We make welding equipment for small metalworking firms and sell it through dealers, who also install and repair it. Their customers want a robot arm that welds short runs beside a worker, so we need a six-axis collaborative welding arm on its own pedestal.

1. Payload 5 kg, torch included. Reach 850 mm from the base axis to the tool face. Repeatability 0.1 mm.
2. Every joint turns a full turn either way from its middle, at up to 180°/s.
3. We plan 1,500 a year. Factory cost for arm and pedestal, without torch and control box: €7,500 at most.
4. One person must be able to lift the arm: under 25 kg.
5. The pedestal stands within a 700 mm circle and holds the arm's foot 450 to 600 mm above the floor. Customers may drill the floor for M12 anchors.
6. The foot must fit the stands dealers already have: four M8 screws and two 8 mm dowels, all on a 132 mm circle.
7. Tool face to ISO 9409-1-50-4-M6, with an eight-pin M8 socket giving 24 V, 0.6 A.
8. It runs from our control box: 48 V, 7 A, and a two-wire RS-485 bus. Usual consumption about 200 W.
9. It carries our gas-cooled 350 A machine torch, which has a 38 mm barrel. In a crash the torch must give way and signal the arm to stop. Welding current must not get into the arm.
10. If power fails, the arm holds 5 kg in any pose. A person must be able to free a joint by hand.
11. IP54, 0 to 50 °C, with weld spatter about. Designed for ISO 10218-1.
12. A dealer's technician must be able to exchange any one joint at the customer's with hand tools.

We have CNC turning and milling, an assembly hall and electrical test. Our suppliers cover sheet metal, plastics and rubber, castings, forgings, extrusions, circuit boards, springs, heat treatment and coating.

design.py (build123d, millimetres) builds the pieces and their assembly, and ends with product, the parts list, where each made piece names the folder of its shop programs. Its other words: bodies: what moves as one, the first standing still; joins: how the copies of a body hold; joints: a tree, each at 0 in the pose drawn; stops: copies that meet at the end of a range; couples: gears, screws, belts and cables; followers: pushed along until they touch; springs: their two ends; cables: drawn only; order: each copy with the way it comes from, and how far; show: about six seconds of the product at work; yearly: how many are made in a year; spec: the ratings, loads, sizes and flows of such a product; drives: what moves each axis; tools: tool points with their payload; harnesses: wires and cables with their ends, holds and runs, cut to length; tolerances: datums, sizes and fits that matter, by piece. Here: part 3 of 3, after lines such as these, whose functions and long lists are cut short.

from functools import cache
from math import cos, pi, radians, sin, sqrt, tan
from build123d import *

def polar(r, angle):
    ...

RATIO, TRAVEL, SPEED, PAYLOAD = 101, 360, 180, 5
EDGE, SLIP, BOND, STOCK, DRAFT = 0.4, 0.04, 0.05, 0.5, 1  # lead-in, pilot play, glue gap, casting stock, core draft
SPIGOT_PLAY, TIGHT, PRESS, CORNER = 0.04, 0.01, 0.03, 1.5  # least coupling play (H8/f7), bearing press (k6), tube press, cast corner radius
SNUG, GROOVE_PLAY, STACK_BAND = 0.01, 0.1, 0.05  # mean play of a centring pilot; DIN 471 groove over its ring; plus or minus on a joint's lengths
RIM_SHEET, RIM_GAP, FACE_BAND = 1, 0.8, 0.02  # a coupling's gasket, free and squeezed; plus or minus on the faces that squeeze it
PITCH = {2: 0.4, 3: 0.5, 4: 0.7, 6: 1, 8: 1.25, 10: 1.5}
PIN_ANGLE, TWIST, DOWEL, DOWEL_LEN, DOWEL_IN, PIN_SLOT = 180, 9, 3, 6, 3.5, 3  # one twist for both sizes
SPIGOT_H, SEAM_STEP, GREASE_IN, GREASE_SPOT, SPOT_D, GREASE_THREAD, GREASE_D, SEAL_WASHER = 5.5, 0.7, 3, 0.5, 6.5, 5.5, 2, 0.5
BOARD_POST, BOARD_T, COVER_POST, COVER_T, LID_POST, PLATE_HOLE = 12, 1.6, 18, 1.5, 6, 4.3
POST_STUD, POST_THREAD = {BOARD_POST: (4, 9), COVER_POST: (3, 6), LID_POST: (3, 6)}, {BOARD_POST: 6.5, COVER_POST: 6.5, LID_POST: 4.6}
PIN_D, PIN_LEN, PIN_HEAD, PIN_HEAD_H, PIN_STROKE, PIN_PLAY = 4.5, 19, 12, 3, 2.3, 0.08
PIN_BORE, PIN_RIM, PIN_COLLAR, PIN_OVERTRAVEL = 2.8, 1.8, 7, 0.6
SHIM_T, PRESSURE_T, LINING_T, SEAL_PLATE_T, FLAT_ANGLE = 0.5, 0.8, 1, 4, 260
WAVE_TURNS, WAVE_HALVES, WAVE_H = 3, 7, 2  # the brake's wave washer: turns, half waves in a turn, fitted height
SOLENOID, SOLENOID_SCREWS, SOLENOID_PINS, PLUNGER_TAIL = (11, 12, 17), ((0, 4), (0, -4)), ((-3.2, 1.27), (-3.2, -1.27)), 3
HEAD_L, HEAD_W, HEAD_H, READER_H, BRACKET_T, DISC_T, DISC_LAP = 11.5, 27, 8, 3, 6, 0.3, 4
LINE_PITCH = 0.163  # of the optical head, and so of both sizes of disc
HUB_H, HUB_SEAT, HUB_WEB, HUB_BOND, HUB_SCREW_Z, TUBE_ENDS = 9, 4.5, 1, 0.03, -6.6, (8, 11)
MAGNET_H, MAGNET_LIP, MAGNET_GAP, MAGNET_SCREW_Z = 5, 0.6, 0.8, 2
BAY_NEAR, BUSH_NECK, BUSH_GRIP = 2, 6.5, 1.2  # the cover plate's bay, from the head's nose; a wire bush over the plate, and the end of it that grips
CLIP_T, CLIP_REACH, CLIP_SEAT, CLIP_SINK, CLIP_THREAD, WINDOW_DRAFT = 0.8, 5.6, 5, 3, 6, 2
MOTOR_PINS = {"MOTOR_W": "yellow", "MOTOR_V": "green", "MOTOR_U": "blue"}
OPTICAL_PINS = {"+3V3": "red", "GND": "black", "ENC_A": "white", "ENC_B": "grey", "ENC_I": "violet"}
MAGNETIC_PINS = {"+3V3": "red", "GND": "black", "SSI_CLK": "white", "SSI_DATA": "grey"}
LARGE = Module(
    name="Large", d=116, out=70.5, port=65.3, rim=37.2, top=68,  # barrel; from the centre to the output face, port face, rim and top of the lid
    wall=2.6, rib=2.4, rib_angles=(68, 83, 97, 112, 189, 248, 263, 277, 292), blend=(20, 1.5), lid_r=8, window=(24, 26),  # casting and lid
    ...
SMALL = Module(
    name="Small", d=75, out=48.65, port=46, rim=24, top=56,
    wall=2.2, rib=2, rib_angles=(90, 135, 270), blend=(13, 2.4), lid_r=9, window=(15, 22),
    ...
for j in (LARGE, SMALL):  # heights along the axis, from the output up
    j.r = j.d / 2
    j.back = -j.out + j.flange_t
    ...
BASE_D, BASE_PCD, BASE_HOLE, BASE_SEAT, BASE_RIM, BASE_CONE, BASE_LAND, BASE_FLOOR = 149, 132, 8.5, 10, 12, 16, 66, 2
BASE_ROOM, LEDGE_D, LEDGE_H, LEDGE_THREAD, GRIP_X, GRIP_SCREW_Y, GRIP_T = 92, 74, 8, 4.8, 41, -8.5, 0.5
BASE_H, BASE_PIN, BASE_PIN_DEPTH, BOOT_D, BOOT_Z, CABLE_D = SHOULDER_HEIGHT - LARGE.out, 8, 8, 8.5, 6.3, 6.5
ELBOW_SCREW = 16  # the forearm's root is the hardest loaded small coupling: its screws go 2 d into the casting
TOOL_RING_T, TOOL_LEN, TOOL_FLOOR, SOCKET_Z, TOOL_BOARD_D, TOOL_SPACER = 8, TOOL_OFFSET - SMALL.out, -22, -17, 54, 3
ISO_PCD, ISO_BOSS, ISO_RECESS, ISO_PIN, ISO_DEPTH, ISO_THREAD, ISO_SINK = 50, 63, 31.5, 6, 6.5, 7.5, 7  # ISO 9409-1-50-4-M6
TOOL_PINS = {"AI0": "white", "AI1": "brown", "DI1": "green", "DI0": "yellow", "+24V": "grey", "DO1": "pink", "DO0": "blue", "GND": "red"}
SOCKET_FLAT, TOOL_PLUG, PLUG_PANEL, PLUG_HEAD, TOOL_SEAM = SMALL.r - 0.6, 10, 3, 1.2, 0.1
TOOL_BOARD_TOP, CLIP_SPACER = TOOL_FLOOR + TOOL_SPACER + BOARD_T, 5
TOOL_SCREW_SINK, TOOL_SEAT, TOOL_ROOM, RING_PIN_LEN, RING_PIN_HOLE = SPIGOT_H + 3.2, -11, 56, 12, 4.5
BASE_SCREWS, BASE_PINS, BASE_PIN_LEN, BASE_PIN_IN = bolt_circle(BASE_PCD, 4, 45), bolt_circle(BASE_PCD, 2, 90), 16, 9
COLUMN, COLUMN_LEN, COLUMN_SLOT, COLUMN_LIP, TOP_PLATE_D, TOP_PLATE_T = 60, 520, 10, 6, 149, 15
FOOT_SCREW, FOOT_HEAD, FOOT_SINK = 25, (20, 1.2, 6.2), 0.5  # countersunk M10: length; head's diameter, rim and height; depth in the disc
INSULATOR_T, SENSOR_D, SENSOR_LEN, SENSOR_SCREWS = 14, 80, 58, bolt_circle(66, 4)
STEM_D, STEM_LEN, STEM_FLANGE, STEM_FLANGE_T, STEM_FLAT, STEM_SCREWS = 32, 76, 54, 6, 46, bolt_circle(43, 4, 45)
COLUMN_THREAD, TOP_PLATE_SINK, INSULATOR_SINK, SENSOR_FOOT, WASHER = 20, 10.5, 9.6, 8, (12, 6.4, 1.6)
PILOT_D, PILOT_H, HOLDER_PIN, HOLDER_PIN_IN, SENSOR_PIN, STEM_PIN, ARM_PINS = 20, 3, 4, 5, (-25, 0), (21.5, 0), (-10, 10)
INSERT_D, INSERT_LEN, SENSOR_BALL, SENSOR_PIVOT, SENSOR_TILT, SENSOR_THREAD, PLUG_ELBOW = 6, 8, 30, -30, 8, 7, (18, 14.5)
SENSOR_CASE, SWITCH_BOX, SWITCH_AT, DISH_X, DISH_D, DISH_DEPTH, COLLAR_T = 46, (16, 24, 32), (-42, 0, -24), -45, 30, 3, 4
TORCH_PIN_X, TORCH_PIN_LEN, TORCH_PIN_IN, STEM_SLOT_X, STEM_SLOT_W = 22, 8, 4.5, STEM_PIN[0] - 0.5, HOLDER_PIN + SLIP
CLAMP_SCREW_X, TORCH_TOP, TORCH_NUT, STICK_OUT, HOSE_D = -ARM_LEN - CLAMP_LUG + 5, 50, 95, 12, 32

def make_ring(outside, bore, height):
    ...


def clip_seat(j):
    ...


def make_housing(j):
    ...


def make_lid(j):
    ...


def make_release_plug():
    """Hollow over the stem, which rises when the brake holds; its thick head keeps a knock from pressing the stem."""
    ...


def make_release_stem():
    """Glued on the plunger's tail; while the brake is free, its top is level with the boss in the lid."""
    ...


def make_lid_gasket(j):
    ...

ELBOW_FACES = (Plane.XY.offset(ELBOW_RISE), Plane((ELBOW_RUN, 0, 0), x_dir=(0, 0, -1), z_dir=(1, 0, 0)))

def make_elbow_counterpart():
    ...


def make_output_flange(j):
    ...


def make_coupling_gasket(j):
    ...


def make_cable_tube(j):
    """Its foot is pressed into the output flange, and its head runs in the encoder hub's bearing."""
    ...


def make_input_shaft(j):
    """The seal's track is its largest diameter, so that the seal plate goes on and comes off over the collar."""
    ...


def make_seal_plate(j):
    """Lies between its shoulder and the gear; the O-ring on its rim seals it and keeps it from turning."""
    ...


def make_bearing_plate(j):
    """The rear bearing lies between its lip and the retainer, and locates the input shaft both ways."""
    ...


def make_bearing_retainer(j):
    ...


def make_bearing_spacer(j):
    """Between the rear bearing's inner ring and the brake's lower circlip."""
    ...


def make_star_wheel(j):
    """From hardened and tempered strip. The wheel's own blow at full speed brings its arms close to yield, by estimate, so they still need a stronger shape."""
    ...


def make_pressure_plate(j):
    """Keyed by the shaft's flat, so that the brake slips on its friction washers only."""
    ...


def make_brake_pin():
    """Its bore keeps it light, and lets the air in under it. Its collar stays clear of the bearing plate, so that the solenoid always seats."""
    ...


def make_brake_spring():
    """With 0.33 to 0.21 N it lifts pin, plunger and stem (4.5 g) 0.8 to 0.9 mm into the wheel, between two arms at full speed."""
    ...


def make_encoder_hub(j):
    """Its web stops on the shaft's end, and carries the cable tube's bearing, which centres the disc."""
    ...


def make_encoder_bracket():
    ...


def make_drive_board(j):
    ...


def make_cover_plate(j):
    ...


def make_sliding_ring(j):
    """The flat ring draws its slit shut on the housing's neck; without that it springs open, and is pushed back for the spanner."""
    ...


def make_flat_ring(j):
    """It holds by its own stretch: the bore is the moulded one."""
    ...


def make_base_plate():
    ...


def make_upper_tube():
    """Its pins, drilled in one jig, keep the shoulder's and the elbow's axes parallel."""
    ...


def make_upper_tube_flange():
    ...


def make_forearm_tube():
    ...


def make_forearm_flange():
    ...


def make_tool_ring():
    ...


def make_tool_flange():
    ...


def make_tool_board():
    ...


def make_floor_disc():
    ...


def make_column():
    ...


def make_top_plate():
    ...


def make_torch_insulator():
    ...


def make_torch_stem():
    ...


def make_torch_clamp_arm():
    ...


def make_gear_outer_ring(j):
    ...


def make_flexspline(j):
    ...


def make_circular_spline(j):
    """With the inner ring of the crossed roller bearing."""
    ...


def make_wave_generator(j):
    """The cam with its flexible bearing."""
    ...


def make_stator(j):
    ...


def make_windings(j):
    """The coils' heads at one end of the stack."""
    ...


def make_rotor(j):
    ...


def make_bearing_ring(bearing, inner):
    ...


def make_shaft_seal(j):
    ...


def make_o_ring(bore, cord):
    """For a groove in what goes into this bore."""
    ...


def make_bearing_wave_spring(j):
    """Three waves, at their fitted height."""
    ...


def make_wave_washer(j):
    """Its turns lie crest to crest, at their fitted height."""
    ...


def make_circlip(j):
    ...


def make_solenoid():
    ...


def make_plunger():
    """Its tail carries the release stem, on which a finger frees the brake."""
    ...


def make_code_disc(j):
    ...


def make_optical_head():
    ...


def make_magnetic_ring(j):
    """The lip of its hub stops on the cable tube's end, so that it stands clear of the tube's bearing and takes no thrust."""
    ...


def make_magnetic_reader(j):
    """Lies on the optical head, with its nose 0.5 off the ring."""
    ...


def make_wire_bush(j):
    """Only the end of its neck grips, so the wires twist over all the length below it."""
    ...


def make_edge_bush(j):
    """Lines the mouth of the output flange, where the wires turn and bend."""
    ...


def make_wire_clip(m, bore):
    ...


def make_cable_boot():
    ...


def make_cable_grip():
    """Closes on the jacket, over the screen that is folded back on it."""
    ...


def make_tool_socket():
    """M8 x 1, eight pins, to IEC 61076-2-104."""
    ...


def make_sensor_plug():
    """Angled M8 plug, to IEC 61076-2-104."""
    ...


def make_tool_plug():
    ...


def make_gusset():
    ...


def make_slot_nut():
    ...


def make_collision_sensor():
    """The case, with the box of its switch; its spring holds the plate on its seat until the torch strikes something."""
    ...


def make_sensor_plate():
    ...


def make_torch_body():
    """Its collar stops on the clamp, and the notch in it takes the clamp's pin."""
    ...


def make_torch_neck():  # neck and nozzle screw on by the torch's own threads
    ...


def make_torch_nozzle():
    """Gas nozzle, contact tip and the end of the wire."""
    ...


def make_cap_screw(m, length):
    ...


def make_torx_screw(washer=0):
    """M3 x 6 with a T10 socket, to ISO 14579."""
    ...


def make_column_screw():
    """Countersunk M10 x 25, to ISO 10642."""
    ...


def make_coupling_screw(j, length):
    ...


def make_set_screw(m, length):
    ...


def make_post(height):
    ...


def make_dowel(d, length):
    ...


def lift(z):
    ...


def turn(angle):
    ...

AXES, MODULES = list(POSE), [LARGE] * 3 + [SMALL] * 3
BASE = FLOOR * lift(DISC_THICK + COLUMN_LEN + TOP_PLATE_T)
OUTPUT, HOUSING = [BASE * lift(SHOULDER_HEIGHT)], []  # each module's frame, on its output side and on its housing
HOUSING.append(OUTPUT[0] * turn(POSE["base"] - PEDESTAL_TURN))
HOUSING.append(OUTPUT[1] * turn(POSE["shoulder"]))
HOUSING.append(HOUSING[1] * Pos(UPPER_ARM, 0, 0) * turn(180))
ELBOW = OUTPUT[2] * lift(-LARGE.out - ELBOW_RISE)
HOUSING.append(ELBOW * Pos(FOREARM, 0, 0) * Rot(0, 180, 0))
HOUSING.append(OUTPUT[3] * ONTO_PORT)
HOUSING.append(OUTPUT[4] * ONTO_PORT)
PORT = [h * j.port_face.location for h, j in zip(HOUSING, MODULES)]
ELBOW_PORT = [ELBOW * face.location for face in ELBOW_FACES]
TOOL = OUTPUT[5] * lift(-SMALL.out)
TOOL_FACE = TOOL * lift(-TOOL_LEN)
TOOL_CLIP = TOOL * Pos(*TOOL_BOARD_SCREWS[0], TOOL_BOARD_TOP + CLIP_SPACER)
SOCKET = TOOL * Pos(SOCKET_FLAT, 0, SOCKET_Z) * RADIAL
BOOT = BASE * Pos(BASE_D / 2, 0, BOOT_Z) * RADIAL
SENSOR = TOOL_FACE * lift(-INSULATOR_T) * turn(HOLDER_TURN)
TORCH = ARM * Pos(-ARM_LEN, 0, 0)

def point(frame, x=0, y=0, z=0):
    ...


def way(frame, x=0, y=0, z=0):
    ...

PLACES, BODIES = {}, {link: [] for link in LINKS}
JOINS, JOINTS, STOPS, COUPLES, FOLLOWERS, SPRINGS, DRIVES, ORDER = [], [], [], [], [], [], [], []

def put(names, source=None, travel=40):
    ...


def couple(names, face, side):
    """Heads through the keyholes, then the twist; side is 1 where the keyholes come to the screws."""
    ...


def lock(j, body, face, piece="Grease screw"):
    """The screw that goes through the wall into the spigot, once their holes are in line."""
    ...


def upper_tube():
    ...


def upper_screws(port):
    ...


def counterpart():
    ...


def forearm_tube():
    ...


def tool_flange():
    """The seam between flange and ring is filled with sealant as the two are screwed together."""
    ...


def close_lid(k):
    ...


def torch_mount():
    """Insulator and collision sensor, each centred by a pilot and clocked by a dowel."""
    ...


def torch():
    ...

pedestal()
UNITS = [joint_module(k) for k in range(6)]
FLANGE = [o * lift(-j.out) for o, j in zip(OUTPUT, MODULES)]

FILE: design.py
ORDER.extend([couple(UNITS[0], FLANGE[0], 1), lock(LARGE, "pedestal", FLANGE[0]),
              couple(UNITS[1], FLANGE[1], 1), lock(LARGE, "shoulder link", FLANGE[1]),
              put(upper_tube(), way(PORT[1], z=1)), *upper_screws(PORT[1]), lock(LARGE, "upper arm", PORT[1], "Blanking screw"),
              put(UNITS[2], way(PORT[1], z=1)), *upper_screws(PORT[2]), lock(LARGE, "upper arm", PORT[2], "Blanking screw"),
              couple(counterpart(), FLANGE[2], -1), lock(LARGE, "forearm", FLANGE[2]),
              couple(forearm_tube(), ELBOW_PORT[1], 1), lock(SMALL, "forearm", ELBOW_PORT[1], "Blanking screw"),
              couple(UNITS[3], PORT[3], -1), lock(SMALL, "forearm", PORT[3], "Blanking screw"),
              couple(UNITS[4], FLANGE[3], -1), lock(SMALL, "wrist 1 link", FLANGE[3]),
              couple(UNITS[5], FLANGE[4], -1), lock(SMALL, "wrist 2 link", FLANGE[4]),
              couple(tool_flange(), FLANGE[5], -1), lock(SMALL, "tool", FLANGE[5])])
for k in range(6):
    close_lid(k)
torch_mount()
torch()


# ---------------------------------------------------------------- wiring
# Supply: 48 V through the arm's cable, 7 A without end, from the control box, which has the mains, the T8A main fuse and the emergency stop,
# which halts the arm by its motors and then cuts the supply. It runs from board to board, as does the twisted RS-485 pair, which the tool board ends.
# The elbow's T5A fuse guards the forearm's AWG22 (6.6 A); each wrist board passes the supply on through a T3A fuse to AWG26 (3.3 A).
# A joint's turn is taken on its axis, between its two bushes: by 138 mm in a large joint, which 0.5 mm2 (8.5 A) and thinner wires bear,
# and by 103 mm in a small one, which AWG26 bears. The base's AWG18 shares it with a loop.
# Each drive board makes 12 V, 0.3 A for its gate drivers and 3.3 V, 0.1 A for its controller and both encoders (J6, J7); its inverter feeds
# the motor (J5). Its brake driver gives the solenoid (soldered to it) 0.66 A from the 48 V for 40 ms, then holds 0.11 A within 5%: 0.64 W at most,
# and 0.58 N at least, against 0.5 N of spring, weight and the wrist's swing. Without power the spring lifts the pin into the wheel.
# The tool board gives 24 V, 0.6 A to the M8 socket; the collision sensor's switch leads it back to input DI0, and opens in a crash.
# Welding current, wire and gas stay in the hose pack.
HARNESSES, PAIRS = [], {"supply": -1, "bus": 1}
WAYS = {  # where the fitter leads the wires, in a module's frame; y is to the side of their plug
    LARGE: {"motor": ((50, 0, 12), (51, 0, 34), (49, 0, 56), (42, 0, 61)), "bush": ((28, 9, 61), (7, 3, 64)),
            "clip": ((47, 12, 59), (52, 8, 53), (55, 6, 44)), "port": ((54, -5, 16), (51, -2, 6))},
    SMALL: {"motor": ((31, 0, 9), (31.5, 0, 23), (30.5, 0, 38), (25, 0, 43)), "bush": ((18, 9, 47), (6, 3, 52)),
            "clip": ((28, 8, 40), (32, 6, 38), (34, 5, 30)), "port": ((34, -4, 10), (33, -1, 4))}}
CABLE_WAY = [[122, -50, 515], [128, -70, 410], [140, -85, 320], [190, -90, 195], [250, -110, 80], [290, -200, 6], [300, -330, 4]]
BASE_LOOP = ((19, 12, 6), (0, 29, 6), (-25, 19, 6), (-16, 3, 5), (0, 0, 20))
TOOL_LOOP = ((-7, 16, -11), (-17, 11, -9), (-18, -2, -8), (-7, -6, -10))
LOOPED = {"base": (256, 260), "tool": (165, 170)}  # free lengths of supply and bus, through the joint and its loop
LEADS = {LARGE: (85, 32, 30), SMALL: (65, 32, 31)}  # free lengths: motor, optical head, magnetic reader
TO_PLUGS = {LARGE: {"bush": (49, 55), "outlet": (56, 55), "clip": (42, 60)}, SMALL: {"bush": (39, 41), "clip": (35, 40), "tool": (48, 48)}}  # supply and bus
ABREAST = 0.6  # supply and bus lie this far to each side of a bush's or a clip's middle


def on_board(k, ref):
    return {"board": f"{MODULES[k].name} drive board-{k % 3 + 1}", "ref": ref}


def leads(name, after, unit, plug, via, pins, size, amps):
    HARNESSES.append({"name": name, "after": after, "ends": {"unit": {"by": "lead"} | unit, "plug": plug}, "runs": [["unit", *via, "plug"]],
                      "wires": [[net, f"unit.{n}", f"plug.{n}", f"{size} {colour} PTFE", amps] for n, (net, colour) in enumerate(pins.items(), 1)]})


def joint_leads(k):
    j, h, axis = MODULES[k], HOUSING[k], AXES[k]
    coils = {"on": f"{j.name} motor windings-{2 * (k % 3) + 1}", "at": point(h, j.stator / 2 - 2.5, 0, j.stack_z + j.stack + j.coil / 2),
             "out": way(h, x=1), "row": way(h, y=1), "pitch": 1.8}
    leads(f"{axis} motor leads", coils["on"], coils, on_board(k, "J5") | {"after": f"@{axis} board"},
          [LEADS[j][0], *[point(h, *p) for p in WAYS[j]["motor"]]], MOTOR_PINS, *(("AWG18", 8) if j is LARGE else ("AWG22", 1.5)))
    head = h * j.head_at
    readers = (("optical", f"Motor encoder head-{k + 1}", "J6", OPTICAL_PINS, j.disc_z),
               ("magnetic", f"{j.name} output encoder reader-{k % 3 + 1}", "J7", MAGNETIC_PINS, j.reader_z + READER_H / 2))
    for (kind, copy, ref, pins, z), (x, y), length in zip(readers, j.encoder_sockets, LEADS[j][1:]):
        unit = {"on": copy, "at": point(head, HEAD_L, 0, z), "out": way(head, x=1), "row": way(head, y=1), "pitch": 0.8}
        leads(f"{axis} {kind} encoder leads", copy, unit, on_board(k, ref), [length, point(head, max(x, HEAD_L + 4), y / 2, j.reader_z + 1)], pins,
              "AWG30", 0.03)


def pair_end(pair, tag, socket, hold, frame, ways, lengths, onward, net):
    """One end of a pair of wires: its plug, the hold behind it, the way on from there, and its board's name for the supply."""
    side = PAIRS[pair]
    return {"ends": {f"{tag} plug": socket | {"keyed": "either row takes it, pin for pin"}}, "holds": {tag: hold}, "tag": tag, "net": net,
            "tail": [f"{tag} plug", lengths[side > 0], *[point(frame, x, side * y, z) for x, y, z in ways], tag], "way": [point(frame, *p) for p in onward]}


def of_joint(k, piece):
    return f"{MODULES[k].name} {piece}-{k % 3 + 1}"


def at_axis(k, pair, **plugged):
    """The housing goes on once the contacts are through tube and cover plate. The elbow and the wrists give the supply on by their fused outlets."""
    j, h, bush, y = MODULES[k], HOUSING[k], of_joint(k, "wire bush"), PAIRS[pair] * ABREAST
    outlet, lengths = ("J9", TO_PLUGS[j]["outlet"]) if AXES[k] == "elbow" else ("J1", TO_PLUGS[j]["bush"])
    socket = on_board(k, outlet if pair == "supply" else "J3") | {"fitted_in_place": True} | plugged
    grip = {"by": bush, "at": point(h, 0, y, j.cover_z + COVER_T + BUSH_NECK - BUSH_GRIP / 2), "along": way(h, z=1), "after": bush}
    return pair_end(pair, f"{AXES[k]} axis", socket, grip, h, WAYS[j]["bush"], lengths, [(0, y, 0), (0, y, j.tube_z[0] - 1 - j.mouth)],
                    "+48V" if k < 2 else "+48V_OUT")


def at_port(k, pair, after):
    """Clipped and plugged from the lid's side, once the coupling at the port is made."""
    j, h = MODULES[k], HOUSING[k]
    clip = {"by": of_joint(k, "wire clip"), "at": point(h * clip_seat(j), y=-CLIP_REACH - PAIRS[pair] * ABREAST), "along": way(h, z=1), "after": after}
    socket = on_board(k, "J2" if pair == "supply" else "J4") | {"after": after}
    return pair_end(pair, f"{AXES[k]} port", socket, clip, h, WAYS[j]["clip"], TO_PLUGS[j]["clip"], WAYS[j]["port"], "+48V")


def at_tool(pair):
    """Clipped and plugged before the tool flange goes on; the slack for that lies in a loop over its board, ahead of the clip."""
    side = PAIRS[pair]
    clip = {"by": "Tool wire clip-1", "at": point(TOOL_CLIP, y=-CLIP_REACH - side * ABREAST), "along": way(TOOL, x=1)}
    tail = [point(TOOL, *p) for p in ((2, 4 * side, -12), (12 - 2 * side, 8, -10), (7, 16 - side, -11))]
    return {"ends": {"tool plug": {"board": "Tool board-1", "ref": "J1" if pair == "supply" else "J3"}}, "holds": {"tool": clip}, "tag": "tool",
            "net": "+48V", "tail": ["tool plug", TO_PLUGS[SMALL]["tool"][side > 0], *tail, "tool"], "way": [point(TOOL, *p) for p in TOOL_LOOP]}


def cores(pair, size, amps, supply="+48V"):
    """Net, size, colour and amps, for pins 1 and 2."""
    if pair == "bus":
        return ("BUS_A", "AWG26", "white", 0.05), ("BUS_B", "AWG26", "black", 0.05)
    return (supply, size, "red", amps), ("GND", size, "black", amps)


def laid(pair, *runs):
    """The bus is twisted from plug to plug; the supply's two wires lie loose beside it."""
    return [{"via": via, "cover": "twisted"} if pair == "bus" else via for via in runs]


def wire_pair(name, pair, after, start, end, length, size, amps, between=()):
    a, b, supply = start["tag"], end["tag"], ">".join(dict.fromkeys((start["net"], end["net"])))
    HARNESSES.append({"name": f"{name} {pair}", "after": after, "ends": start["ends"] | end["ends"], "holds": start["holds"] | end["holds"],
                      "runs": laid(pair, start["tail"], [a, length, *start["way"], *between, *end["way"][::-1], b], end["tail"]),
                      "wires": [[net, f"{a} plug.{pin}", f"{b} plug.{pin}", f"{gauge} {colour} PTFE flex", load]
                                for pin, (net, gauge, colour, load) in enumerate(cores(pair, size, amps, supply), 1)]})


def through_joint(k, pair, *rest):
    """Threaded on the bench from the output side, with the bare crimp contacts of its lid end ahead."""
    wire_pair(AXES[k], pair, of_joint(k, "cover plate"), at_axis(k, pair), *rest)


def base_cable():
    """From the control box through the boot to the grip, which earths the arm to the screen; its two pairs take half a turn before they rise."""
    ends = {"jacket": {"by": "strip", "at": point(BASE, GRIP_X - 5, 0, BOOT_Z), "along": way(BASE, x=-1)},
            "control box": {"by": "open", "at": CABLE_WAY[-1], "out": [0, 1, 0]}}
    holds = {"grip": {"by": "Cable grip-1", "at": point(BASE, GRIP_X, 0, BOOT_Z), "along": way(BOOT, z=1)},
             "boot": {"by": "Cable boot-1", "at": point(BOOT, z=6), "along": way(BOOT, z=1)}}
    runs, wires, conductors = [["jacket", 5.1, "grip", 39.6, "boot", 815, *CABLE_WAY[:-1], "control box"]], [], []
    for pair, length in zip(PAIRS, LOOPED["base"]):
        axis, plug, bush = at_axis(0, pair, after="@base joint"), f"{pair} plug", f"{pair} bush"
        ends[plug], holds[bush] = axis["ends"]["base axis plug"], axis["holds"]["base axis"]
        runs += laid(pair, ["jacket", length, *[point(BASE, *p) for p in BASE_LOOP], bush], [plug, *axis["tail"][1:-1], bush])
        for pin, (net, gauge, colour, load) in enumerate(cores(pair, "AWG18", 7), 1):
            core = str(len(wires) + 1)
            conductors.append([net, core, core, colour, load])
            wires.append([net, f"jacket.{core}", f"{plug}.{pin}", f"{gauge} {colour} PTFE flex", load])
    HARNESSES.append({"name": "base cable", "after": "Cable grip-1", "ends": ends, "holds": holds, "runs": runs, "wires": wires,
                      "cables": [{"kind": "2x1+2x0.25 screened cable with the bus as a twisted pair, grey", "d": CABLE_D, "from": "control box", "to": "jacket",
                                  "cores": conductors}]})


def sensor_lead():  # round the back of the sensor
    ends = {"switch": {"on": "Collision sensor-1", "by": "lead", "at": point(SENSOR * Pos(SWITCH_AT), -3, SWITCH_BOX[1] / 2, 8), "out": way(SENSOR, y=1)},
            "plug": {"on": "Tool socket-1", "drawn": "Sensor plug-1", "by": "M8 8", "at": point(SOCKET, 0, *PLUG_ELBOW), "out": way(TOOL, y=1)}}
    pins = {net: str(n) for n, net in enumerate(TOOL_PINS, 1)}
    HARNESSES.append({"name": "collision sensor lead", "after": "Sensor plug-1", "ends": ends, "runs": [["switch", 88, point(SENSOR, -46, 44, 8), "plug"]],
                      "cables": [{"kind": "2x0.14 cable, black", "d": 3.5, "from": "switch", "to": "plug",
                                  "cores": [["+24V", "1", pins["+24V"], "brown", 0.01], ["DI0", "2", pins["DI0"], "blue", 0.01]]}]})


for k in range(6):
    joint_leads(k)
base_cable()
for pair, to_tool in zip(PAIRS, LOOPED["tool"]):
    through_joint(1, pair, at_port(0, pair, "@shoulder joint"), 188, "0.5 mm2", 7)
    wire_pair("upper arm", pair, "@upper tube", at_port(1, pair, "@upper tube"), at_port(2, pair, "@elbow joint"), 400, "AWG18", 5.5)
    through_joint(2, pair, at_port(3, pair, "@wrist 1 joint"), 570, "AWG22", 3.7, [point(ELBOW, 25), point(ELBOW_PORT[1])])
    through_joint(3, pair, at_port(4, pair, "@wrist 2 joint"), 136, "AWG26", 2.6)
    through_joint(4, pair, at_port(5, pair, "@wrist 3 joint"), 136, "AWG26", 1.5)
    through_joint(5, pair, at_tool(pair), to_tool, "AWG26", 0.4)
leads("tool socket leads", "Tool board-1",
      {"on": "Tool socket-1", "at": point(SOCKET, z=-8), "out": way(SOCKET, z=-1), "row": way(TOOL, y=1), "pitch": 0.8},
      {"board": "Tool board-1", "ref": "J2", "fitted_in_place": True}, [22], TOOL_PINS, "AWG28", 0.6)
sensor_lead()
HOSE_PACK = {"d": HOSE_D, "finish": "black rubber", "through": [
    ["torch", point(TORCH, z=TORCH_TOP), way(TORCH, z=1)], ["wrist 2 link", [-720, -240, 1085], [0.7, 0, 0.7]],
    ["forearm", [-540, -260, 1135], [1, -0.1, 0]], ["shoulder link", [-238, -260, 982], [0.7, 0.3, -0.65]],
    ["shoulder link", [25, 110, 715], [0.35, 0.7, -0.6]], ["pedestal", [130, 440, 170], [0.15, 0.55, -0.8]],
    ["pedestal", [220, 750, HOSE_D / 2], [0.3, 0.95, 0]]]}


def copies(name, piece):
    return [at * piece for at in PLACES[name]]


if __name__ == "__main__":
    assembly = Compound(children=[
        *copies("Large housing", make_housing(LARGE)),  # Large housing
        *copies("Large lid", make_lid(LARGE)),  # Large lid
        *copies("Large lid gasket", make_lid_gasket(LARGE)),  # Large lid gasket
        *copies("Large coupling gasket", make_coupling_gasket(LARGE)),  # Large coupling gasket
        *copies("Large output flange", make_output_flange(LARGE)),  # Large output flange

        *copies("Large cable tube", make_cable_tube(LARGE)),  # Large cable tube
        *copies("Large input shaft", make_input_shaft(LARGE)),  # Large input shaft
        *copies("Large seal plate", make_seal_plate(LARGE)),  # Large seal plate
        *copies("Large bearing plate", make_bearing_plate(LARGE)),  # Large bearing plate
        *copies("Large bearing retainer", make_bearing_retainer(LARGE)),  # Large bearing retainer
        *copies("Large bearing spacer", make_bearing_spacer(LARGE)),  # Large bearing spacer
        *copies("Large brake star wheel", make_star_wheel(LARGE)),  # Large brake star wheel
        *copies("Large brake pressure plate", make_pressure_plate(LARGE)),  # Large brake pressure plate
        *copies("Large encoder hub", make_encoder_hub(LARGE)),  # Large encoder hub
        *copies("Large drive board", make_drive_board(LARGE)),  # Large drive board
        *copies("Large cover plate", make_cover_plate(LARGE)),  # Large cover plate
        *copies("Large sliding ring", make_sliding_ring(LARGE)),  # Large sliding ring
        *copies("Large flat ring", make_flat_ring(LARGE)),  # Large flat ring
        *copies("Large gear outer ring", make_gear_outer_ring(LARGE)),  # Large gear outer ring
        *copies("Large flexspline", make_flexspline(LARGE)),  # Large flexspline
        *copies("Large circular spline", make_circular_spline(LARGE)),  # Large circular spline
        *copies("Large wave generator", make_wave_generator(LARGE)),  # Large wave generator
        *copies("Large motor stator", make_stator(LARGE)),  # Large motor stator
        *copies("Large motor windings", make_windings(LARGE)),  # Large motor windings
        *copies("Large motor rotor", make_rotor(LARGE)),  # Large motor rotor
        *copies("Large bearing outer ring", make_bearing_ring(LARGE.bearing, inner=False)),  # Large bearing outer ring
        *copies("Large bearing inner ring", make_bearing_ring(LARGE.bearing, inner=True)),  # Large bearing inner ring
        *copies("Large bearing wave spring", make_bearing_wave_spring(LARGE)),  # Large bearing wave spring
        *copies("Large shaft seal", make_shaft_seal(LARGE)),  # Large shaft seal
        *copies("Large O-ring", make_o_ring(LARGE.hub, LARGE.cord)),  # Large O-ring
        *copies("Large seal plate O-ring", make_o_ring(LARGE.seal_plate, LARGE.cord)),  # Large seal plate O-ring
        *copies("Large tube bearing outer ring", make_bearing_ring(LARGE.tube_bearing, inner=False)),  # Large tube bearing outer ring
        *copies("Large tube bearing inner ring", make_bearing_ring(LARGE.tube_bearing, inner=True)),  # Large tube bearing inner ring
        *copies("Large circlip", make_circlip(LARGE)),  # Large circlip
        *copies("Large brake shim", make_ring(LARGE.shim_d, LARGE.shaft, SHIM_T)),  # Large brake shim
        *copies("Large brake wave washer", make_wave_washer(LARGE)),  # Large brake wave washer
        *copies("Large friction washer", make_ring(LARGE.shim_d, LARGE.shaft + 0.2, LINING_T)),  # Large friction washer
        *copies("Large encoder disc", make_code_disc(LARGE)),  # Large encoder disc
        *copies("Large output encoder ring", make_magnetic_ring(LARGE)),  # Large output encoder ring
        *copies("Large output encoder reader", make_magnetic_reader(LARGE)),  # Large output encoder reader
        *copies("Large cam screw with thread lock", make_cap_screw(LARGE.cam_m, LARGE.cam_screw_len)),  # Large cam screw with thread lock
        *copies("Large wire bush", make_wire_bush(LARGE)),  # Large wire bush
        *copies("Large edge bush", make_edge_bush(LARGE)),  # Large edge bush
        *copies("Large coupling screw", make_coupling_screw(LARGE, LARGE.coupling_len)),  # Large coupling screw
        *copies("Large flange screw with thread lock", make_cap_screw(LARGE.m, LARGE.flange_screw_len)),  # Large flange screw with thread lock
        *copies("Small housing", make_housing(SMALL)),  # Small housing
        *copies("Small lid", make_lid(SMALL)),  # Small lid
        *copies("Small lid gasket", make_lid_gasket(SMALL)),  # Small lid gasket
        *copies("Small coupling gasket", make_coupling_gasket(SMALL)),  # Small coupling gasket
        *copies("Small output flange", make_output_flange(SMALL)),  # Small output flange
        *copies("Small cable tube", make_cable_tube(SMALL)),  # Small cable tube
        *copies("Small input shaft", make_input_shaft(SMALL)),  # Small input shaft
        *copies("Small seal plate", make_seal_plate(SMALL)),  # Small seal plate
        *copies("Small bearing plate", make_bearing_plate(SMALL)),  # Small bearing plate
        *copies("Small bearing retainer", make_bearing_retainer(SMALL)),  # Small bearing retainer
        *copies("Small bearing spacer", make_bearing_spacer(SMALL)),  # Small bearing spacer
        *copies("Small brake star wheel", make_star_wheel(SMALL)),  # Small brake star wheel
        *copies("Small brake pressure plate", make_pressure_plate(SMALL)),  # Small brake pressure plate
        *copies("Small encoder hub", make_encoder_hub(SMALL)),  # Small encoder hub
        *copies("Small drive board", make_drive_board(SMALL)),  # Small drive board
        *copies("Small cover plate", make_cover_plate(SMALL)),  # Small cover plate
        *copies("Small sliding ring", make_sliding_ring(SMALL)),  # Small sliding ring
        *copies("Small flat ring", make_flat_ring(SMALL)),  # Small flat ring
        *copies("Small gear outer ring", make_gear_outer_ring(SMALL)),  # Small gear outer ring
        *copies("Small flexspline", make_flexspline(SMALL)),  # Small flexspline
        *copies("Small circular spline", make_circular_spline(SMALL)),  # Small circular spline
        *copies("Small wave generator", make_wave_generator(SMALL)),  # Small wave generator
        *copies("Small motor stator", make_stator(SMALL)),  # Small motor stator
        *copies("Small motor windings", make_windings(SMALL)),  # Small motor windings
        *copies("Small motor rotor", make_rotor(SMALL)),  # Small motor rotor
        *copies("Small bearing outer ring", make_bearing_ring(SMALL.bearing, inner=False)),  # Small bearing outer ring
        *copies("Small bearing inner ring", make_bearing_ring(SMALL.bearing, inner=True)),  # Small bearing inner ring
        *copies("Small bearing wave spring", make_bearing_wave_spring(SMALL)),  # Small bearing wave spring
        *copies("Small shaft seal", make_shaft_seal(SMALL)),  # Small shaft seal
        *copies("Small O-ring", make_o_ring(SMALL.hub, SMALL.cord)),  # Small O-ring
        *copies("Small seal plate O-ring", make_o_ring(SMALL.seal_plate, SMALL.cord)),  # Small seal plate O-ring
        *copies("Small tube bearing outer ring", make_bearing_ring(SMALL.tube_bearing, inner=False)),  # Small tube bearing outer ring
        *copies("Small tube bearing inner ring", make_bearing_ring(SMALL.tube_bearing, inner=True)),  # Small tube bearing inner ring
        *copies("Small circlip", make_circlip(SMALL)),  # Small circlip
        *copies("Small brake shim", make_ring(SMALL.shim_d, SMALL.shaft, SHIM_T)),  # Small brake shim
        *copies("Small brake wave washer", make_wave_washer(SMALL)),  # Small brake wave washer
        *copies("Small friction washer", make_ring(SMALL.shim_d, SMALL.shaft + 0.2, LINING_T)),  # Small friction washer
        *copies("Small encoder disc", make_code_disc(SMALL)),  # Small encoder disc
        *copies("Small output encoder ring", make_magnetic_ring(SMALL)),  # Small output encoder ring
        *copies("Small output encoder reader", make_magnetic_reader(SMALL)),  # Small output encoder reader
        *copies("Small cam screw with thread lock", make_cap_screw(SMALL.cam_m, SMALL.cam_screw_len)),  # Small cam screw with thread lock
        *copies("Small wire bush", make_wire_bush(SMALL)),  # Small wire bush
        *copies("Small edge bush", make_edge_bush(SMALL)),  # Small edge bush
        *copies("Small coupling screw", make_coupling_screw(SMALL, SMALL.coupling_len)),  # Small coupling screw
        *copies("Small flange screw with thread lock", make_cap_screw(SMALL.m, SMALL.flange_screw_len)),  # Small flange screw with thread lock
        *copies("Brake pin", make_brake_pin()),  # Brake pin
        *copies("Brake spring", make_brake_spring()),  # Brake spring
        *copies("Encoder bracket", make_encoder_bracket()),  # Encoder bracket
        *copies("Base plate", make_base_plate()),  # Base plate
        *copies("Upper tube", make_upper_tube()),  # Upper tube
        *copies("Upper tube flange", make_upper_tube_flange()),  # Upper tube flange
        *copies("Elbow counterpart", make_elbow_counterpart()),  # Elbow counterpart
        *copies("Forearm tube", make_forearm_tube()),  # Forearm tube
        *copies("Forearm flange", make_forearm_flange()),  # Forearm flange
        *copies("Tool ring", make_tool_ring()),  # Tool ring
        *copies("Tool flange", make_tool_flange()),  # Tool flange
        *copies("Tool board", make_tool_board()),  # Tool board
        *copies("Floor disc", make_floor_disc()),  # Floor disc
        *copies("Column", make_column()),  # Column
        *copies("Top plate", make_top_plate()),  # Top plate
        *copies("Torch insulator", make_torch_insulator()),  # Torch insulator
        *copies("Torch stem", make_torch_stem()),  # Torch stem
        *copies("Torch clamp arm", make_torch_clamp_arm()),  # Torch clamp arm
        *copies("Large wire clip", make_wire_clip(2, LARGE.clip_bore)),  # Large wire clip
        *copies("Small wire clip", make_wire_clip(2, SMALL.clip_bore)),  # Small wire clip
        *copies("Tool wire clip", make_wire_clip(3, SMALL.clip_bore)),  # Tool wire clip
        *copies("Clip spacer", make_ring(6, 3.2, CLIP_SPACER)),  # Clip spacer
        *copies("Elbow coupling screw with thread lock", make_coupling_screw(SMALL, ELBOW_SCREW)),  # Elbow coupling screw with thread lock
        *copies("Cable boot", make_cable_boot()),  # Cable boot
        *copies("Tool socket", make_tool_socket()),  # Tool socket
        *copies("Tool plug", make_tool_plug()),  # Tool plug
        *copies("Gusset", make_gusset()),  # Gusset
        *copies("Slot nut", make_slot_nut()),  # Slot nut
        *copies("Collision sensor", make_collision_sensor()),  # Collision sensor
        *copies("Collision sensor plate", make_sensor_plate()),  # Collision sensor plate
        *copies("Sensor plug", make_sensor_plug()),  # Sensor plug
        *copies("Thread insert", make_ring(INSERT_D, 4, INSERT_LEN)),  # Thread insert
        *copies("Torch body", make_torch_body()),  # Torch body
        *copies("Torch neck", make_torch_neck()),  # Torch neck
        *copies("Torch nozzle", make_torch_nozzle()),  # Torch nozzle
        *copies("Cable grip", make_cable_grip()),  # Cable grip
        *copies("Brake solenoid", make_solenoid()),  # Brake solenoid
        *copies("Solenoid plunger", make_plunger()),  # Solenoid plunger
        *copies("Motor encoder head", make_optical_head()),  # Motor encoder head
        *copies("Set screw with thread lock", make_set_screw(3, 4)),  # Set screw with thread lock
        *copies("M2 set screw with thread lock", make_set_screw(2, 2)),  # M2 set screw with thread lock
        *copies("M2 screw with thread lock", make_cap_screw(2, 4)),  # M2 screw with thread lock
        *copies("Board post", make_post(BOARD_POST)),  # Board post
        *copies("Cover post", make_post(COVER_POST)),  # Cover post
        *copies("Lid post", make_post(LID_POST)),  # Lid post
        *copies("Washer", make_ring(*WASHER)),  # Washer
        *copies("Board spacer", make_ring(6, 3.2, TOOL_SPACER)),  # Board spacer
        *copies("Alignment pin", make_dowel(DOWEL, DOWEL_LEN)),  # Alignment pin
        *copies("Tube pin", make_dowel(DOWEL, DOWEL_LEN)),  # Tube pin
        *copies("Tool ring pin", make_dowel(DOWEL, RING_PIN_LEN)),  # Tool ring pin
        *copies("Tool dowel", make_dowel(ISO_PIN, 12)),  # Tool dowel
        *copies("Base dowel", make_dowel(BASE_PIN, BASE_PIN_LEN)),  # Base dowel
        *copies("Holder dowel", make_dowel(HOLDER_PIN, 2 * HOLDER_PIN_IN)),  # Holder dowel
        *copies("Torch pin", make_dowel(DOWEL, TORCH_PIN_LEN)),  # Torch pin
        *copies("Grease screw", make_torx_screw(SEAL_WASHER)),  # Grease screw
        *copies("Blanking screw", make_torx_screw(SEAL_WASHER)),  # Blanking screw
        *copies("Lid screw", make_torx_screw()),  # Lid screw
        *copies("Screw M3x5", make_cap_screw(3, 5)),  # Screw M3x5
        *copies("Screw M3x8", make_cap_screw(3, 8)),  # Screw M3x8
        *copies("Screw M3x10", make_cap_screw(3, 10)),  # Screw M3x10
        *copies("Screw M3x16", make_cap_screw(3, 16)),  # Screw M3x16
        *copies("Screw M3x20", make_cap_screw(3, 20)),  # Screw M3x20
        *copies("Screw M4x12", make_cap_screw(4, 12)),  # Screw M4x12
        *copies("Screw M4x16", make_cap_screw(4, 16)),  # Screw M4x16
        *copies("Screw M4x30", make_cap_screw(4, 30)),  # Screw M4x30
        *copies("Screw M6x12", make_cap_screw(6, 12)),  # Screw M6x12
        *copies("Screw M6x30", make_cap_screw(6, 30)),  # Screw M6x30
        *copies("Screw M8x14", make_cap_screw(8, 14)),  # Screw M8x14
        *copies("Screw M8x20", make_cap_screw(8, 20)),  # Screw M8x20
        *copies("Screw M8x25", make_cap_screw(8, 25)),  # Screw M8x25
        *copies("Screw M10x20", make_cap_screw(10, 20)),  # Screw M10x20
        *copies("Column screw", make_column_screw()),  # Column screw
        *copies("Release plug", make_release_plug()),  # Release plug
        *copies("Release stem", make_release_stem()),  # Release stem
    ])


# ---------------------------------------------------------------- the product
def made(name, material, finish):
    return {name: {"folder": name.lower().replace(" ", "_"), "material": material, "finish": finish}}


def bought(name, what, material, finish, grams, **more):
    return {name: {"bought": what, "material": material, "finish": finish, "grams": grams, **more}}


def threads(points, m, start, end, male=False, pitch=None):
    return [{"male": male, "d": m, "pitch": pitch or PITCH[m], "from": [*p, start], "to": [*p, end]} for p in points]


ALU, CAST_GREY, LID_BLUE, CENTRE = "aluminium 6061-T6", "#85878a paint", "#8dbcd9 plastic", [(0, 0)]


def module_pieces(j, gear_grams, motor_grams):
    n, big = j.name, j is LARGE
    gear = f"strain wave reducer, hollow hat unit {j.gear} with crossed roller bearing, 100 to 1"
    motor = f"frameless torque motor {j.stator} x {j.stack}, bore {j.shaft_seat}, {j.motor_nm} N m continuous, 48 V"
    steady = "thin-section ball bearing {}-ZZ, {} x {} x {}".format(*j.tube_bearing)
    preload, wave = ("sheet {0}, free height {2}, {3} N at {1}".format(*sizes) for sizes in (j.preload, j.brake_wave))
    return (made(f"{n} housing", "aluminium A380", CAST_GREY) | made(f"{n} lid", "PC-ABS", LID_BLUE)
            | made(f"{n} lid gasket", "foam", "black rubber")  # closed-cell EPDM, self-adhesive
            | made(f"{n} coupling gasket", "rubber NBR", "black rubber")
            | made(f"{n} output flange", "aluminium 7075-T6", "aluminium") | made(f"{n} cable tube", ALU, "aluminium")
            | made(f"{n} input shaft", "alloy steel 42CrMo4", "steel")
            | made(f"{n} seal plate", ALU, "aluminium") | made(f"{n} bearing plate", ALU, "aluminium")
            | made(f"{n} bearing retainer", "spring steel", "steel") | made(f"{n} bearing spacer", "spring steel", "steel")
            | made(f"{n} brake star wheel", "spring steel", "steel") | made(f"{n} brake pressure plate", "spring steel", "steel")
            | made(f"{n} encoder hub", ALU, "aluminium") | made(f"{n} drive board", "FR4", "green")
            | made(f"{n} cover plate", "aluminium 5052-H32", "aluminium")
            | made(f"{n} sliding ring", "PTFE", "light grey plastic") | made(f"{n} flat ring", "rubber NBR", "black rubber")
            | bought(f"{n} gear outer ring", gear, "bearing steel", "grey steel", gear_grams[0])
            | bought(f"{n} flexspline", gear, "alloy steel", "bright steel", gear_grams[1])
            | bought(f"{n} circular spline", gear, "bearing steel", "grey steel", gear_grams[2],
                     threads=threads(j.flange_screws, j.m, j.back, j.back + 2.5 * j.m))
            | bought(f"{n} wave generator", gear, "alloy steel", "bright steel", gear_grams[3])
            | bought(f"{n} motor stator", motor, "laminated silicon steel", "steel", motor_grams[0])
            | bought(f"{n} motor windings", motor, "copper, potted", "copper", motor_grams[1])
            | bought(f"{n} motor rotor", motor, "steel ring with neodymium magnets", "nickel", motor_grams[2])
            | {f"{n} bearing {side} ring": {"bought": f"BEARING {j.bearing[0]}"} for side in ("outer", "inner")}  # sealed (2RS)
            | {f"{n} flange screw with thread lock": {"bought": f"ISO4762 M{j.m}x{j.flange_screw_len}", "finish": "zinc steel"}}
            | {f"{n} cam screw with thread lock": {"bought": f"ISO4762 M{j.cam_m}x{j.cam_screw_len}", "finish": "zinc steel"}}
            | {f"{n} {ring}": {"bought": f"ORING {d - 2 * j.cord:g}x{j.cord:g}"} for ring, d in (("O-ring", j.hub), ("seal plate O-ring", j.seal_plate))}
            | bought(f"{n} tube bearing outer ring", steady, "bearing steel", "bright steel", 2.4 if big else 1.1)
            | bought(f"{n} tube bearing inner ring", steady, "bearing steel", "bright steel", 1.6 if big else 0.8)
            | bought(f"{n} bearing wave spring", f"wave spring washer for a {j.bearing_d} mm bearing seat, {preload}", "spring steel", "steel",
                     1.1 if big else 0.3, flexible=True)
            | bought(f"{n} brake wave washer", f"wave spring washer {j.shaft} x {j.shim_d}, {WAVE_TURNS} turns crest to crest, {wave}", "spring steel", "steel",
                     4.2 if big else 1, flexible=True)
            | bought(f"{n} friction washer", f"dry clutch facing {j.shaft} x {j.shim_d} x {LINING_T}, friction 0.37; two slip at {j.brake_nm} N m",
                     "resin-bonded friction lining", "#4a3f38 plastic", 0.9 if big else 0.4)
            | bought(f"{n} shaft seal", "radial shaft seal G {} x {} x {}".format(*j.seal), "rubber NBR", "black rubber", 4 if big else 2.4)
            | bought(f"{n} circlip", f"external circlip DIN 471 {j.shaft} x {j.clip[1]}", "spring steel", "blackened steel", 1.9 if big else 0.7,
                     flexible=True)
            | bought(f"{n} brake shim", f"shim ring DIN 988 {j.shaft} x {j.shim_d} x {SHIM_T}, thickness chosen at the slip test", "spring steel", "steel",
                     1.8 if big else 0.8)
            | bought(f"{n} encoder disc", f"optical encoder code disc {j.disc_d}, {j.lines} lines at a pitch of {LINE_PITCH}", "stainless steel", "bright steel",
                     4.6 if big else 1.6)
            | bought(f"{n} output encoder ring", f"magnetic encoder ring, absolute, on a set-screw hub, bore {j.tube_seat}", "stainless steel and ferrite",
                     "grey steel", 8 if big else 3,
                     threads=[{"male": False, "d": 2, "pitch": PITCH[2], "from": [j.magnet_d / 2, 0, MAGNET_SCREW_Z],
                               "to": [j.tube_seat / 2, 0, MAGNET_SCREW_Z]}])
            | bought(f"{n} output encoder reader", f"magnetic encoder reader for ring {j.magnet_d}, absolute, SSI, 3.3 V", "PBT", "#4a3f38 plastic", 2)
            | bought(f"{n} wire bush", f"slit rubber sleeve grommet {j.bundle} x {j.bush_d} x {COVER_T}", "rubber", "black rubber", 0.5 if big else 0.3)
            | bought(f"{n} wire clip", f"screw-on wire clip, bore {j.clip_bore}, M2", "PA66", "black plastic", 0.1)
            | bought(f"{n} edge bush", f"slit push-in cable bush for a bore of {j.tube[1]}", "PA66", "black plastic", 0.2 if big else 0.1)
            | bought(f"{n} coupling screw", f"hexagon screw M{j.m}x{j.coupling_len} 10.9 with captive washer", "steel", "zinc steel", 2.2 if big else 1,
                     threads=threads(CENTRE, j.m, 0, j.washer_t - j.coupling_len, male=True)))


MIG_TORCH = "MIG machine torch, 350 A, gas-cooled, with swan neck"
PUSH_SOLENOID = ("push solenoid 12 V, 48 ohm, frame {} x {} x {}, 0.65 W without end, with through plunger and solder pins; ".format(*SOLENOID)
                 + f"at 0.25 A it gives 0.85 N at its stroke of {PIN_STROKE} and 3.3 N seated")
SENSOR_UNIT = "collision mount for a welding torch, spring-loaded to 8 N m, with a 24 V break switch and its lead"
PIECES = (
    module_pieces(LARGE, (470, 130, 650, 150), (440, 58, 400)) | module_pieces(SMALL, (125, 35, 185, 30), (110, 13, 80))
    | made("Brake pin", "alloy steel 42CrMo4", "steel") | made("Brake spring", "spring steel", "steel")
    | made("Encoder bracket", "aluminium 5052-H32", "aluminium")
    | made("Release plug", "rubber NBR", "black rubber") | made("Release stem", "PC-ABS", "black plastic")
    | made("Base plate", ALU, "aluminium") | made("Upper tube", ALU, "aluminium") | made("Upper tube flange", ALU, "aluminium")
    | made("Elbow counterpart", "aluminium A356", CAST_GREY) | made("Forearm tube", ALU, "aluminium")
    | made("Forearm flange", "aluminium 7075-T6", "aluminium")
    | made("Tool ring", ALU, "aluminium") | made("Tool flange", ALU, "aluminium") | made("Tool board", "FR4", "green")
    | made("Floor disc", "mild steel S235", "#9a9a96 paint") | made("Column", "aluminium 6063-T6", "aluminium") | made("Top plate", ALU, "aluminium")
    | made("Torch insulator", "phenolic laminate", "dark grey plastic") | made("Torch stem", ALU, "aluminium") | made("Torch clamp arm", ALU, "aluminium")
    | bought("Brake solenoid", PUSH_SOLENOID, "zinc steel", "zinc steel", 9, threads=threads(SOLENOID_SCREWS, 2, 0, 3.5))
    | bought("Solenoid plunger", PUSH_SOLENOID, "steel", "steel", 1.3)
    | bought("Motor encoder head", f"optical encoder read head for a line pitch of {LINE_PITCH}, three channels, 3.3 V", "PBT", "#4a3f38 plastic", 3)
    | bought("Tool wire clip", f"screw-on wire clip, bore {SMALL.clip_bore}, M3", "PA66", "black plastic", 0.1)
    | bought("Clip spacer", f"spacer sleeve 3.2 x 6 x {CLIP_SPACER}", "aluminium", "aluminium", 0.3)
    | bought("Elbow coupling screw with thread lock", f"hexagon screw M{SMALL.m}x{ELBOW_SCREW} 10.9 with captive washer and locking patch", "steel",
             "zinc steel", 1.1, threads=threads(CENTRE, SMALL.m, 0, SMALL.washer_t - ELBOW_SCREW, male=True))
    | bought("Cable boot", f"ribbed bend relief boot for a {CABLE_D} mm cable", "rubber", "black rubber", 1.5)
    | bought("Cable grip", f"earthing P-clip for a {CABLE_D} mm screened cable, M3", "tinned steel", "zinc steel", 0.9)
    | bought("Tool socket", "M8 panel socket, 8 pins, with leads", "nickel-plated brass", "nickel", 5,
             threads=threads(CENTRE, 8, 0, -8, male=True, pitch=1) + threads(CENTRE, 8, 1.5, 10, male=True, pitch=1))
    | bought("Sensor plug", "M8 cable plug, 8 pins, angled", "PUR and brass", "black plastic", 6, threads=threads(CENTRE, 8, 3, 10, pitch=1))
    | bought("Thread insert", f"screw-in thread insert M4 in M{INSERT_D} x {INSERT_LEN}", "steel", "zinc steel", 0.9,
             threads=threads(CENTRE, INSERT_D, 0, INSERT_LEN, male=True) + threads(CENTRE, 4, 0, INSERT_LEN))
    | bought("Tool plug", f"snap-in hole plug {TOOL_PLUG} for a {PLUG_PANEL} mm panel", "LDPE", "white plastic", 0.3)
    | bought("Board spacer", f"spacer sleeve 3.2 x 6 x {TOOL_SPACER}", "aluminium", "aluminium", 0.2)
    | bought("Gusset", "die-cast gusset for slot 10 profile", "aluminium", "aluminium", 85)
    | bought("Slot nut", "slot nut M8 for slot 10", "steel", "zinc steel", 20, threads=threads(CENTRE, 8, 5, -5.5))
    | bought("Column screw", f"countersunk screw ISO 10642 M10x{FOOT_SCREW}", "steel", "zinc steel", 19,
             threads=threads(CENTRE, 10, -FOOT_HEAD[2], -FOOT_SCREW, male=True))
    | bought("Collision sensor", SENSOR_UNIT, "aluminium", "aluminium", 550)
    | bought("Collision sensor plate", SENSOR_UNIT, "aluminium", "aluminium", 100, threads=threads(STEM_SCREWS, 4, -SENSOR_LEN, SENSOR_THREAD - SENSOR_LEN))
    | bought("Torch body", MIG_TORCH, "brass in a plastic sleeve", "black plastic", 420)
    | bought("Torch neck", MIG_TORCH, "copper in a steel sleeve", "steel", 130)
    | bought("Torch nozzle", MIG_TORCH, "copper", "copper", 210)
    | bought("Alignment pin", f"grooved pin DIN 1474 {DOWEL} x {DOWEL_LEN}", "steel", "steel", 0.3)
    | bought("Tool ring pin", f"grooved pin DIN 1475 {DOWEL} x {RING_PIN_LEN}", "steel", "steel", 0.7)
    | bought("Tube pin", f"grooved pin DIN 1473 {DOWEL} x {DOWEL_LEN}", "stainless steel", "steel", 0.3)
    | {"Tool dowel": {"bought": f"ISO2338 {ISO_PIN}x12"}, "Washer": {"bought": "ISO7089 M6"}, "Set screw with thread lock": {"bought": "ISO4026 M3x4"},
       "M2 screw with thread lock": {"bought": "ISO4762 M2x4", "finish": "zinc steel"}, "M2 set screw with thread lock": {"bought": "ISO4026 M2x2"},
       "Base dowel": {"bought": f"ISO2338 {BASE_PIN}x{BASE_PIN_LEN}"}, "Holder dowel": {"bought": f"ISO2338 {HOLDER_PIN}x{2 * HOLDER_PIN_IN}"},
       "Torch pin": {"bought": f"ISO2338 {DOWEL}x{TORCH_PIN_LEN}"}}
    | {name: {"bought": name.replace("Screw", "ISO4762"), "finish": "zinc steel"} for name in PLACES if name.startswith("Screw")})
for use, washer in (("Grease", SEAL_WASHER), ("Blanking", SEAL_WASHER), ("Lid", 0)):
    PIECES |= bought(f"{use} screw", "Torx cap screw ISO 14579 M3x6, T10" + (", with captive washer" if washer else ""), "stainless steel",
                     "stainless steel", 0.8, threads=threads(CENTRE, 3, 0, washer - 6, male=True))
for name, height in (("Board post", BOARD_POST), ("Cover post", COVER_POST), ("Lid post", LID_POST)):
    PIECES |= bought(name, f"hexagon standoff M3 x {height}, with an M{POST_STUD[height][0]} stud", "nickel-plated steel", "nickel",
                     round(0.17 * height, 1),
                     threads=threads(CENTRE, POST_STUD[height][0], 0, -POST_STUD[height][1], male=True)
                     + threads(CENTRE, 3, height, height - POST_THREAD[height]))


def faces(*points, band=FACE_BAND):
    return [{"at": list(p), "place": band} for p in points]


def register(d, z, face=Location()):
    return {"at": point(face * turn(100), d / 2, 0, z)}


def shoulders(*corners, band=STACK_BAND):
    """Faces square to the axis, each at (diameter, z)."""
    return faces(*[register(*corner)["at"] for corner in corners], band=band)


def seats(*rounds, position=0.03):
    return [register(d, z) | {"size": size, "position": position, "ra": 0.8} for d, z, size in rounds]


def holes(points, z, position=0.02):
    return [{"at": [*p, z], "size": "H7", "position": position} for p in points]


def spigot_fit(j, face):
    """The spigot's end, its diameter, and the band behind it; with the recess they centre a coupling and set the squeeze of its gasket."""
    end, band = faces((*polar(j.spigot / 2 - 1, 5), face - SPIGOT_H), (*polar(j.r - 1, 5), face + RIM_GAP))
    return end, register(j.spigot - SPIGOT_PLAY, face - 2) | {"size": "h7"}, band


def recess_fit(j, face):
    floor, rim = faces(point(face, *polar(j.spigot / 2 - 1, PIN_ANGLE), -SPIGOT_H), point(face, *polar(j.r - 1.2, PIN_ANGLE)))
    return floor, register(j.spigot, -2, face) | {"size": "H8"}, rim


def drawing(face, pilot, *others):
    """The face and the pilot are the datums, from which the positions of the others count."""
    features = face, {word: value for word, value in pilot.items() if word != "position"}, *others
    return {"general": "ISO 2768-mK", "datums": [face["at"], pilot["at"]], "features": [f for f in features if len(f) > 1]}


def fits(j):
    """The seats that line up gear, motor, bearings and encoders, and the lengths that set the gaps at cam, brake and code disc."""
    length, cam_top, groove = j.tube_z[1] - j.tube_z[0], j.cam + j.cam_t, j.clip[0] + 0.3
    return {f"{j.name} housing": drawing(register(j.gear_d - 3, j.seat),
                                         *seats((j.gear_d, j.seat - 5, "H7"), (j.stator + BOND, j.stack_z + 5, "H7"), (j.throat, j.deck - 1, "H7")),
                                         *shoulders((j.throat + 3, j.deck), band=2 * STACK_BAND), *recess_fit(j, j.port_face.location)),
            f"{j.name} output flange": drawing(register(j.hub + 2, j.back),
                                               *seats((j.hub - SNUG, j.back + 0.6, "js6"), (j.bearing_d, j.back + 1, "H6"), position=0.025),
                                               *seats((j.tube_seat, j.tube_z[0] + 2, "H6")),
                                               *shoulders((j.bearing_d - 2, j.preload_z), (j.tube[1] + 1, j.tube_z[0])), *spigot_fit(j, -j.out)),
            f"{j.name} input shaft": drawing(register(j.shaft + 0.8, j.rear_bearing),
                                             *seats((j.shaft + TIGHT, j.front_bearing + 2, "js5"), (j.shaft + TIGHT, j.rear_bearing + 2, "js5"),
                                                    (j.shaft_seat, j.cam + 2, "h5"), position=0.01),
                                             *shoulders((j.shaft_seat + 3, cam_top), (j.shaft_bore + 1.4, j.shaft_end), (groove, j.grooves[0][0]),
                                                        (groove, j.grooves[1][1])),
                                             *shoulders((groove, j.grooves[0][1]), (groove, j.grooves[1][0]), band=0.04)),
            f"{j.name} bearing plate": drawing(register(j.throat + 3, j.deck),
                                               *seats((j.throat - SNUG, j.deck - 0.5, "js6"), (j.bearing_d, j.rear_bearing + 2, "H7")),
                                               *shoulders((j.bearing_d - 1, j.rear_bearing), (j.bearing_d + 2, j.spacer_z), (j.throat + 3, j.plate_top),
                                                          band=FACE_BAND)),
            f"{j.name} cable tube": drawing(register(j.tube[1] + 0.6, 0),
                                            *seats((j.tube_seat + PRESS, 3, "js6"), (j.tube_seat - TIGHT, length - 8, "h6"), position=0.05),
                                            *shoulders((j.tube[1] + 0.9, length))),
            f"{j.name} encoder hub": drawing(register(j.shaft - 1, HUB_SEAT - HUB_H),
                                             *seats((j.shaft, 1 - HUB_H, "H7"), (j.tube_bearing[2] + HUB_BOND, -2, "JS7")), *shoulders((j.encoder_hub - 2, 0)))}


def link_fits():
    """The couplings' other sides, the tool face, the brake pin, and the dowel holes of the foot."""
    face, ends = -TOOL_LEN, [recess_fit(j, end.location) for j, end in zip((LARGE, SMALL), ELBOW_FACES)]
    return {"Upper tube flange": drawing(*spigot_fit(LARGE, 0)),
            "Forearm flange": drawing(*spigot_fit(SMALL, 0)),
            "Tool ring": drawing(*recess_fit(SMALL, lift(0)), *seats((SMALL.spigot - SNUG, TOOL_SEAT + 1.5, "h7"))),
            "Tool flange": drawing(register(ISO_RECESS + 5, face), *seats((ISO_RECESS, face + 3, "H7"), (ISO_BOSS, face + 3, "h8")),  # ISO 9409-1
                                   *holes([(ISO_PCD / 2, 0)], face + 3), *seats((SMALL.spigot, TOOL_SEAT + 1.5, "H7"), position=0.05)),
            "Torch insulator": drawing(register(ISO_RECESS + 5, 0), register(ISO_RECESS - SLIP / 2, 1) | {"size": "h8"},
                                       register(PILOT_D, 2 - INSULATOR_T) | {"size": "H8"}),
            "Brake pin": drawing(register(PIN_COLLAR - 0.6, PIN_OVERTRAVEL), register(PIN_D - PIN_PLAY, -PIN_LEN / 2) | {"size": "h8"},
                                 *shoulders((PIN_COLLAR, PIN_HEAD_H))),
            "Base plate": drawing(*recess_fit(LARGE, lift(BASE_H)), *holes(BASE_PINS, 3)),
            "Elbow counterpart": drawing(*ends[0], *ends[1]),
            "Top plate": drawing(register(BASE_ROOM, TOP_PLATE_T), {"at": [*BASE_PINS[0], TOP_PLATE_T - 3]}, *holes(BASE_PINS, TOP_PLATE_T - 3)),
            "together": [["Forearm tube", "Forearm flange"], ["Upper tube", "Upper tube flange"],  # reamed once they are bonded
                         ["Torch stem", "Torch clamp arm"]]}


def reach(seconds, *angles, **more):
    return {"move": dict(zip(AXES, angles)), "seconds": seconds, **more}


product = {
    "name": "Collaborative six-axis welding robot arm, 5 kg, 850 mm, on a pedestal",
    "yearly": 1500,
    "pieces": PIECES,
    "bodies": BODIES,
    "joins": JOINS,
    "joints": JOINTS,
    "stops": STOPS,
    "couples": COUPLES,
    "followers": FOLLOWERS,
    "springs": SPRINGS,
    "drives": DRIVES,
    "tools": [{"on": "Tool flange-1", "at": point(TOOL_FACE), "payload_kg": PAYLOAD}],  # the torch and its holder are 2 kg of it
    "harnesses": HARNESSES,
    "cables": [HOSE_PACK],
    "order": ORDER,
    "show": [reach(0.6, 9.4, 2.2, -3.3, -1, 0, -9.4, steady=True), reach(0.6, 18.7, 2, -2.9, -0.9, 0, -18.7, steady=True),
             reach(0.7, 37, 17.5, 2, 19.5, 0, -7), reach(0.9, 63.8, 12.4, -29.1, -26.7, 28.7, 45.7),
             reach(0.7, 64.6, 24.1, -42.7, -28.1, 28.9, 44.9, steady=True), reach(0.7, 65.7, 37.1, -54.3, -26.1, 29, 43.6, steady=True),
             reach(0.9, 23, 22, -4.5, 17.5, 0, 17), reach(0.8, 0, 0, 0, 0, 0, 0),
             {"move": {f"{axis} brake plunger": PIN_STROKE for axis in AXES}, "seconds": 0.2}],
    "tolerances": fits(LARGE) | fits(SMALL) | link_fits(),
    "spec": {"grams": 18400 + 26000 + 2000,  # the arm, and estimates for the pedestal and the torch
             "volts": 48, "watts": 200, "ip": 54, "celsius": [0, 50], "mates": [["Tool flange-1", f"PCD {ISO_PCD}"], ["Base plate-1", f"PCD {BASE_PCD}"]]},
}
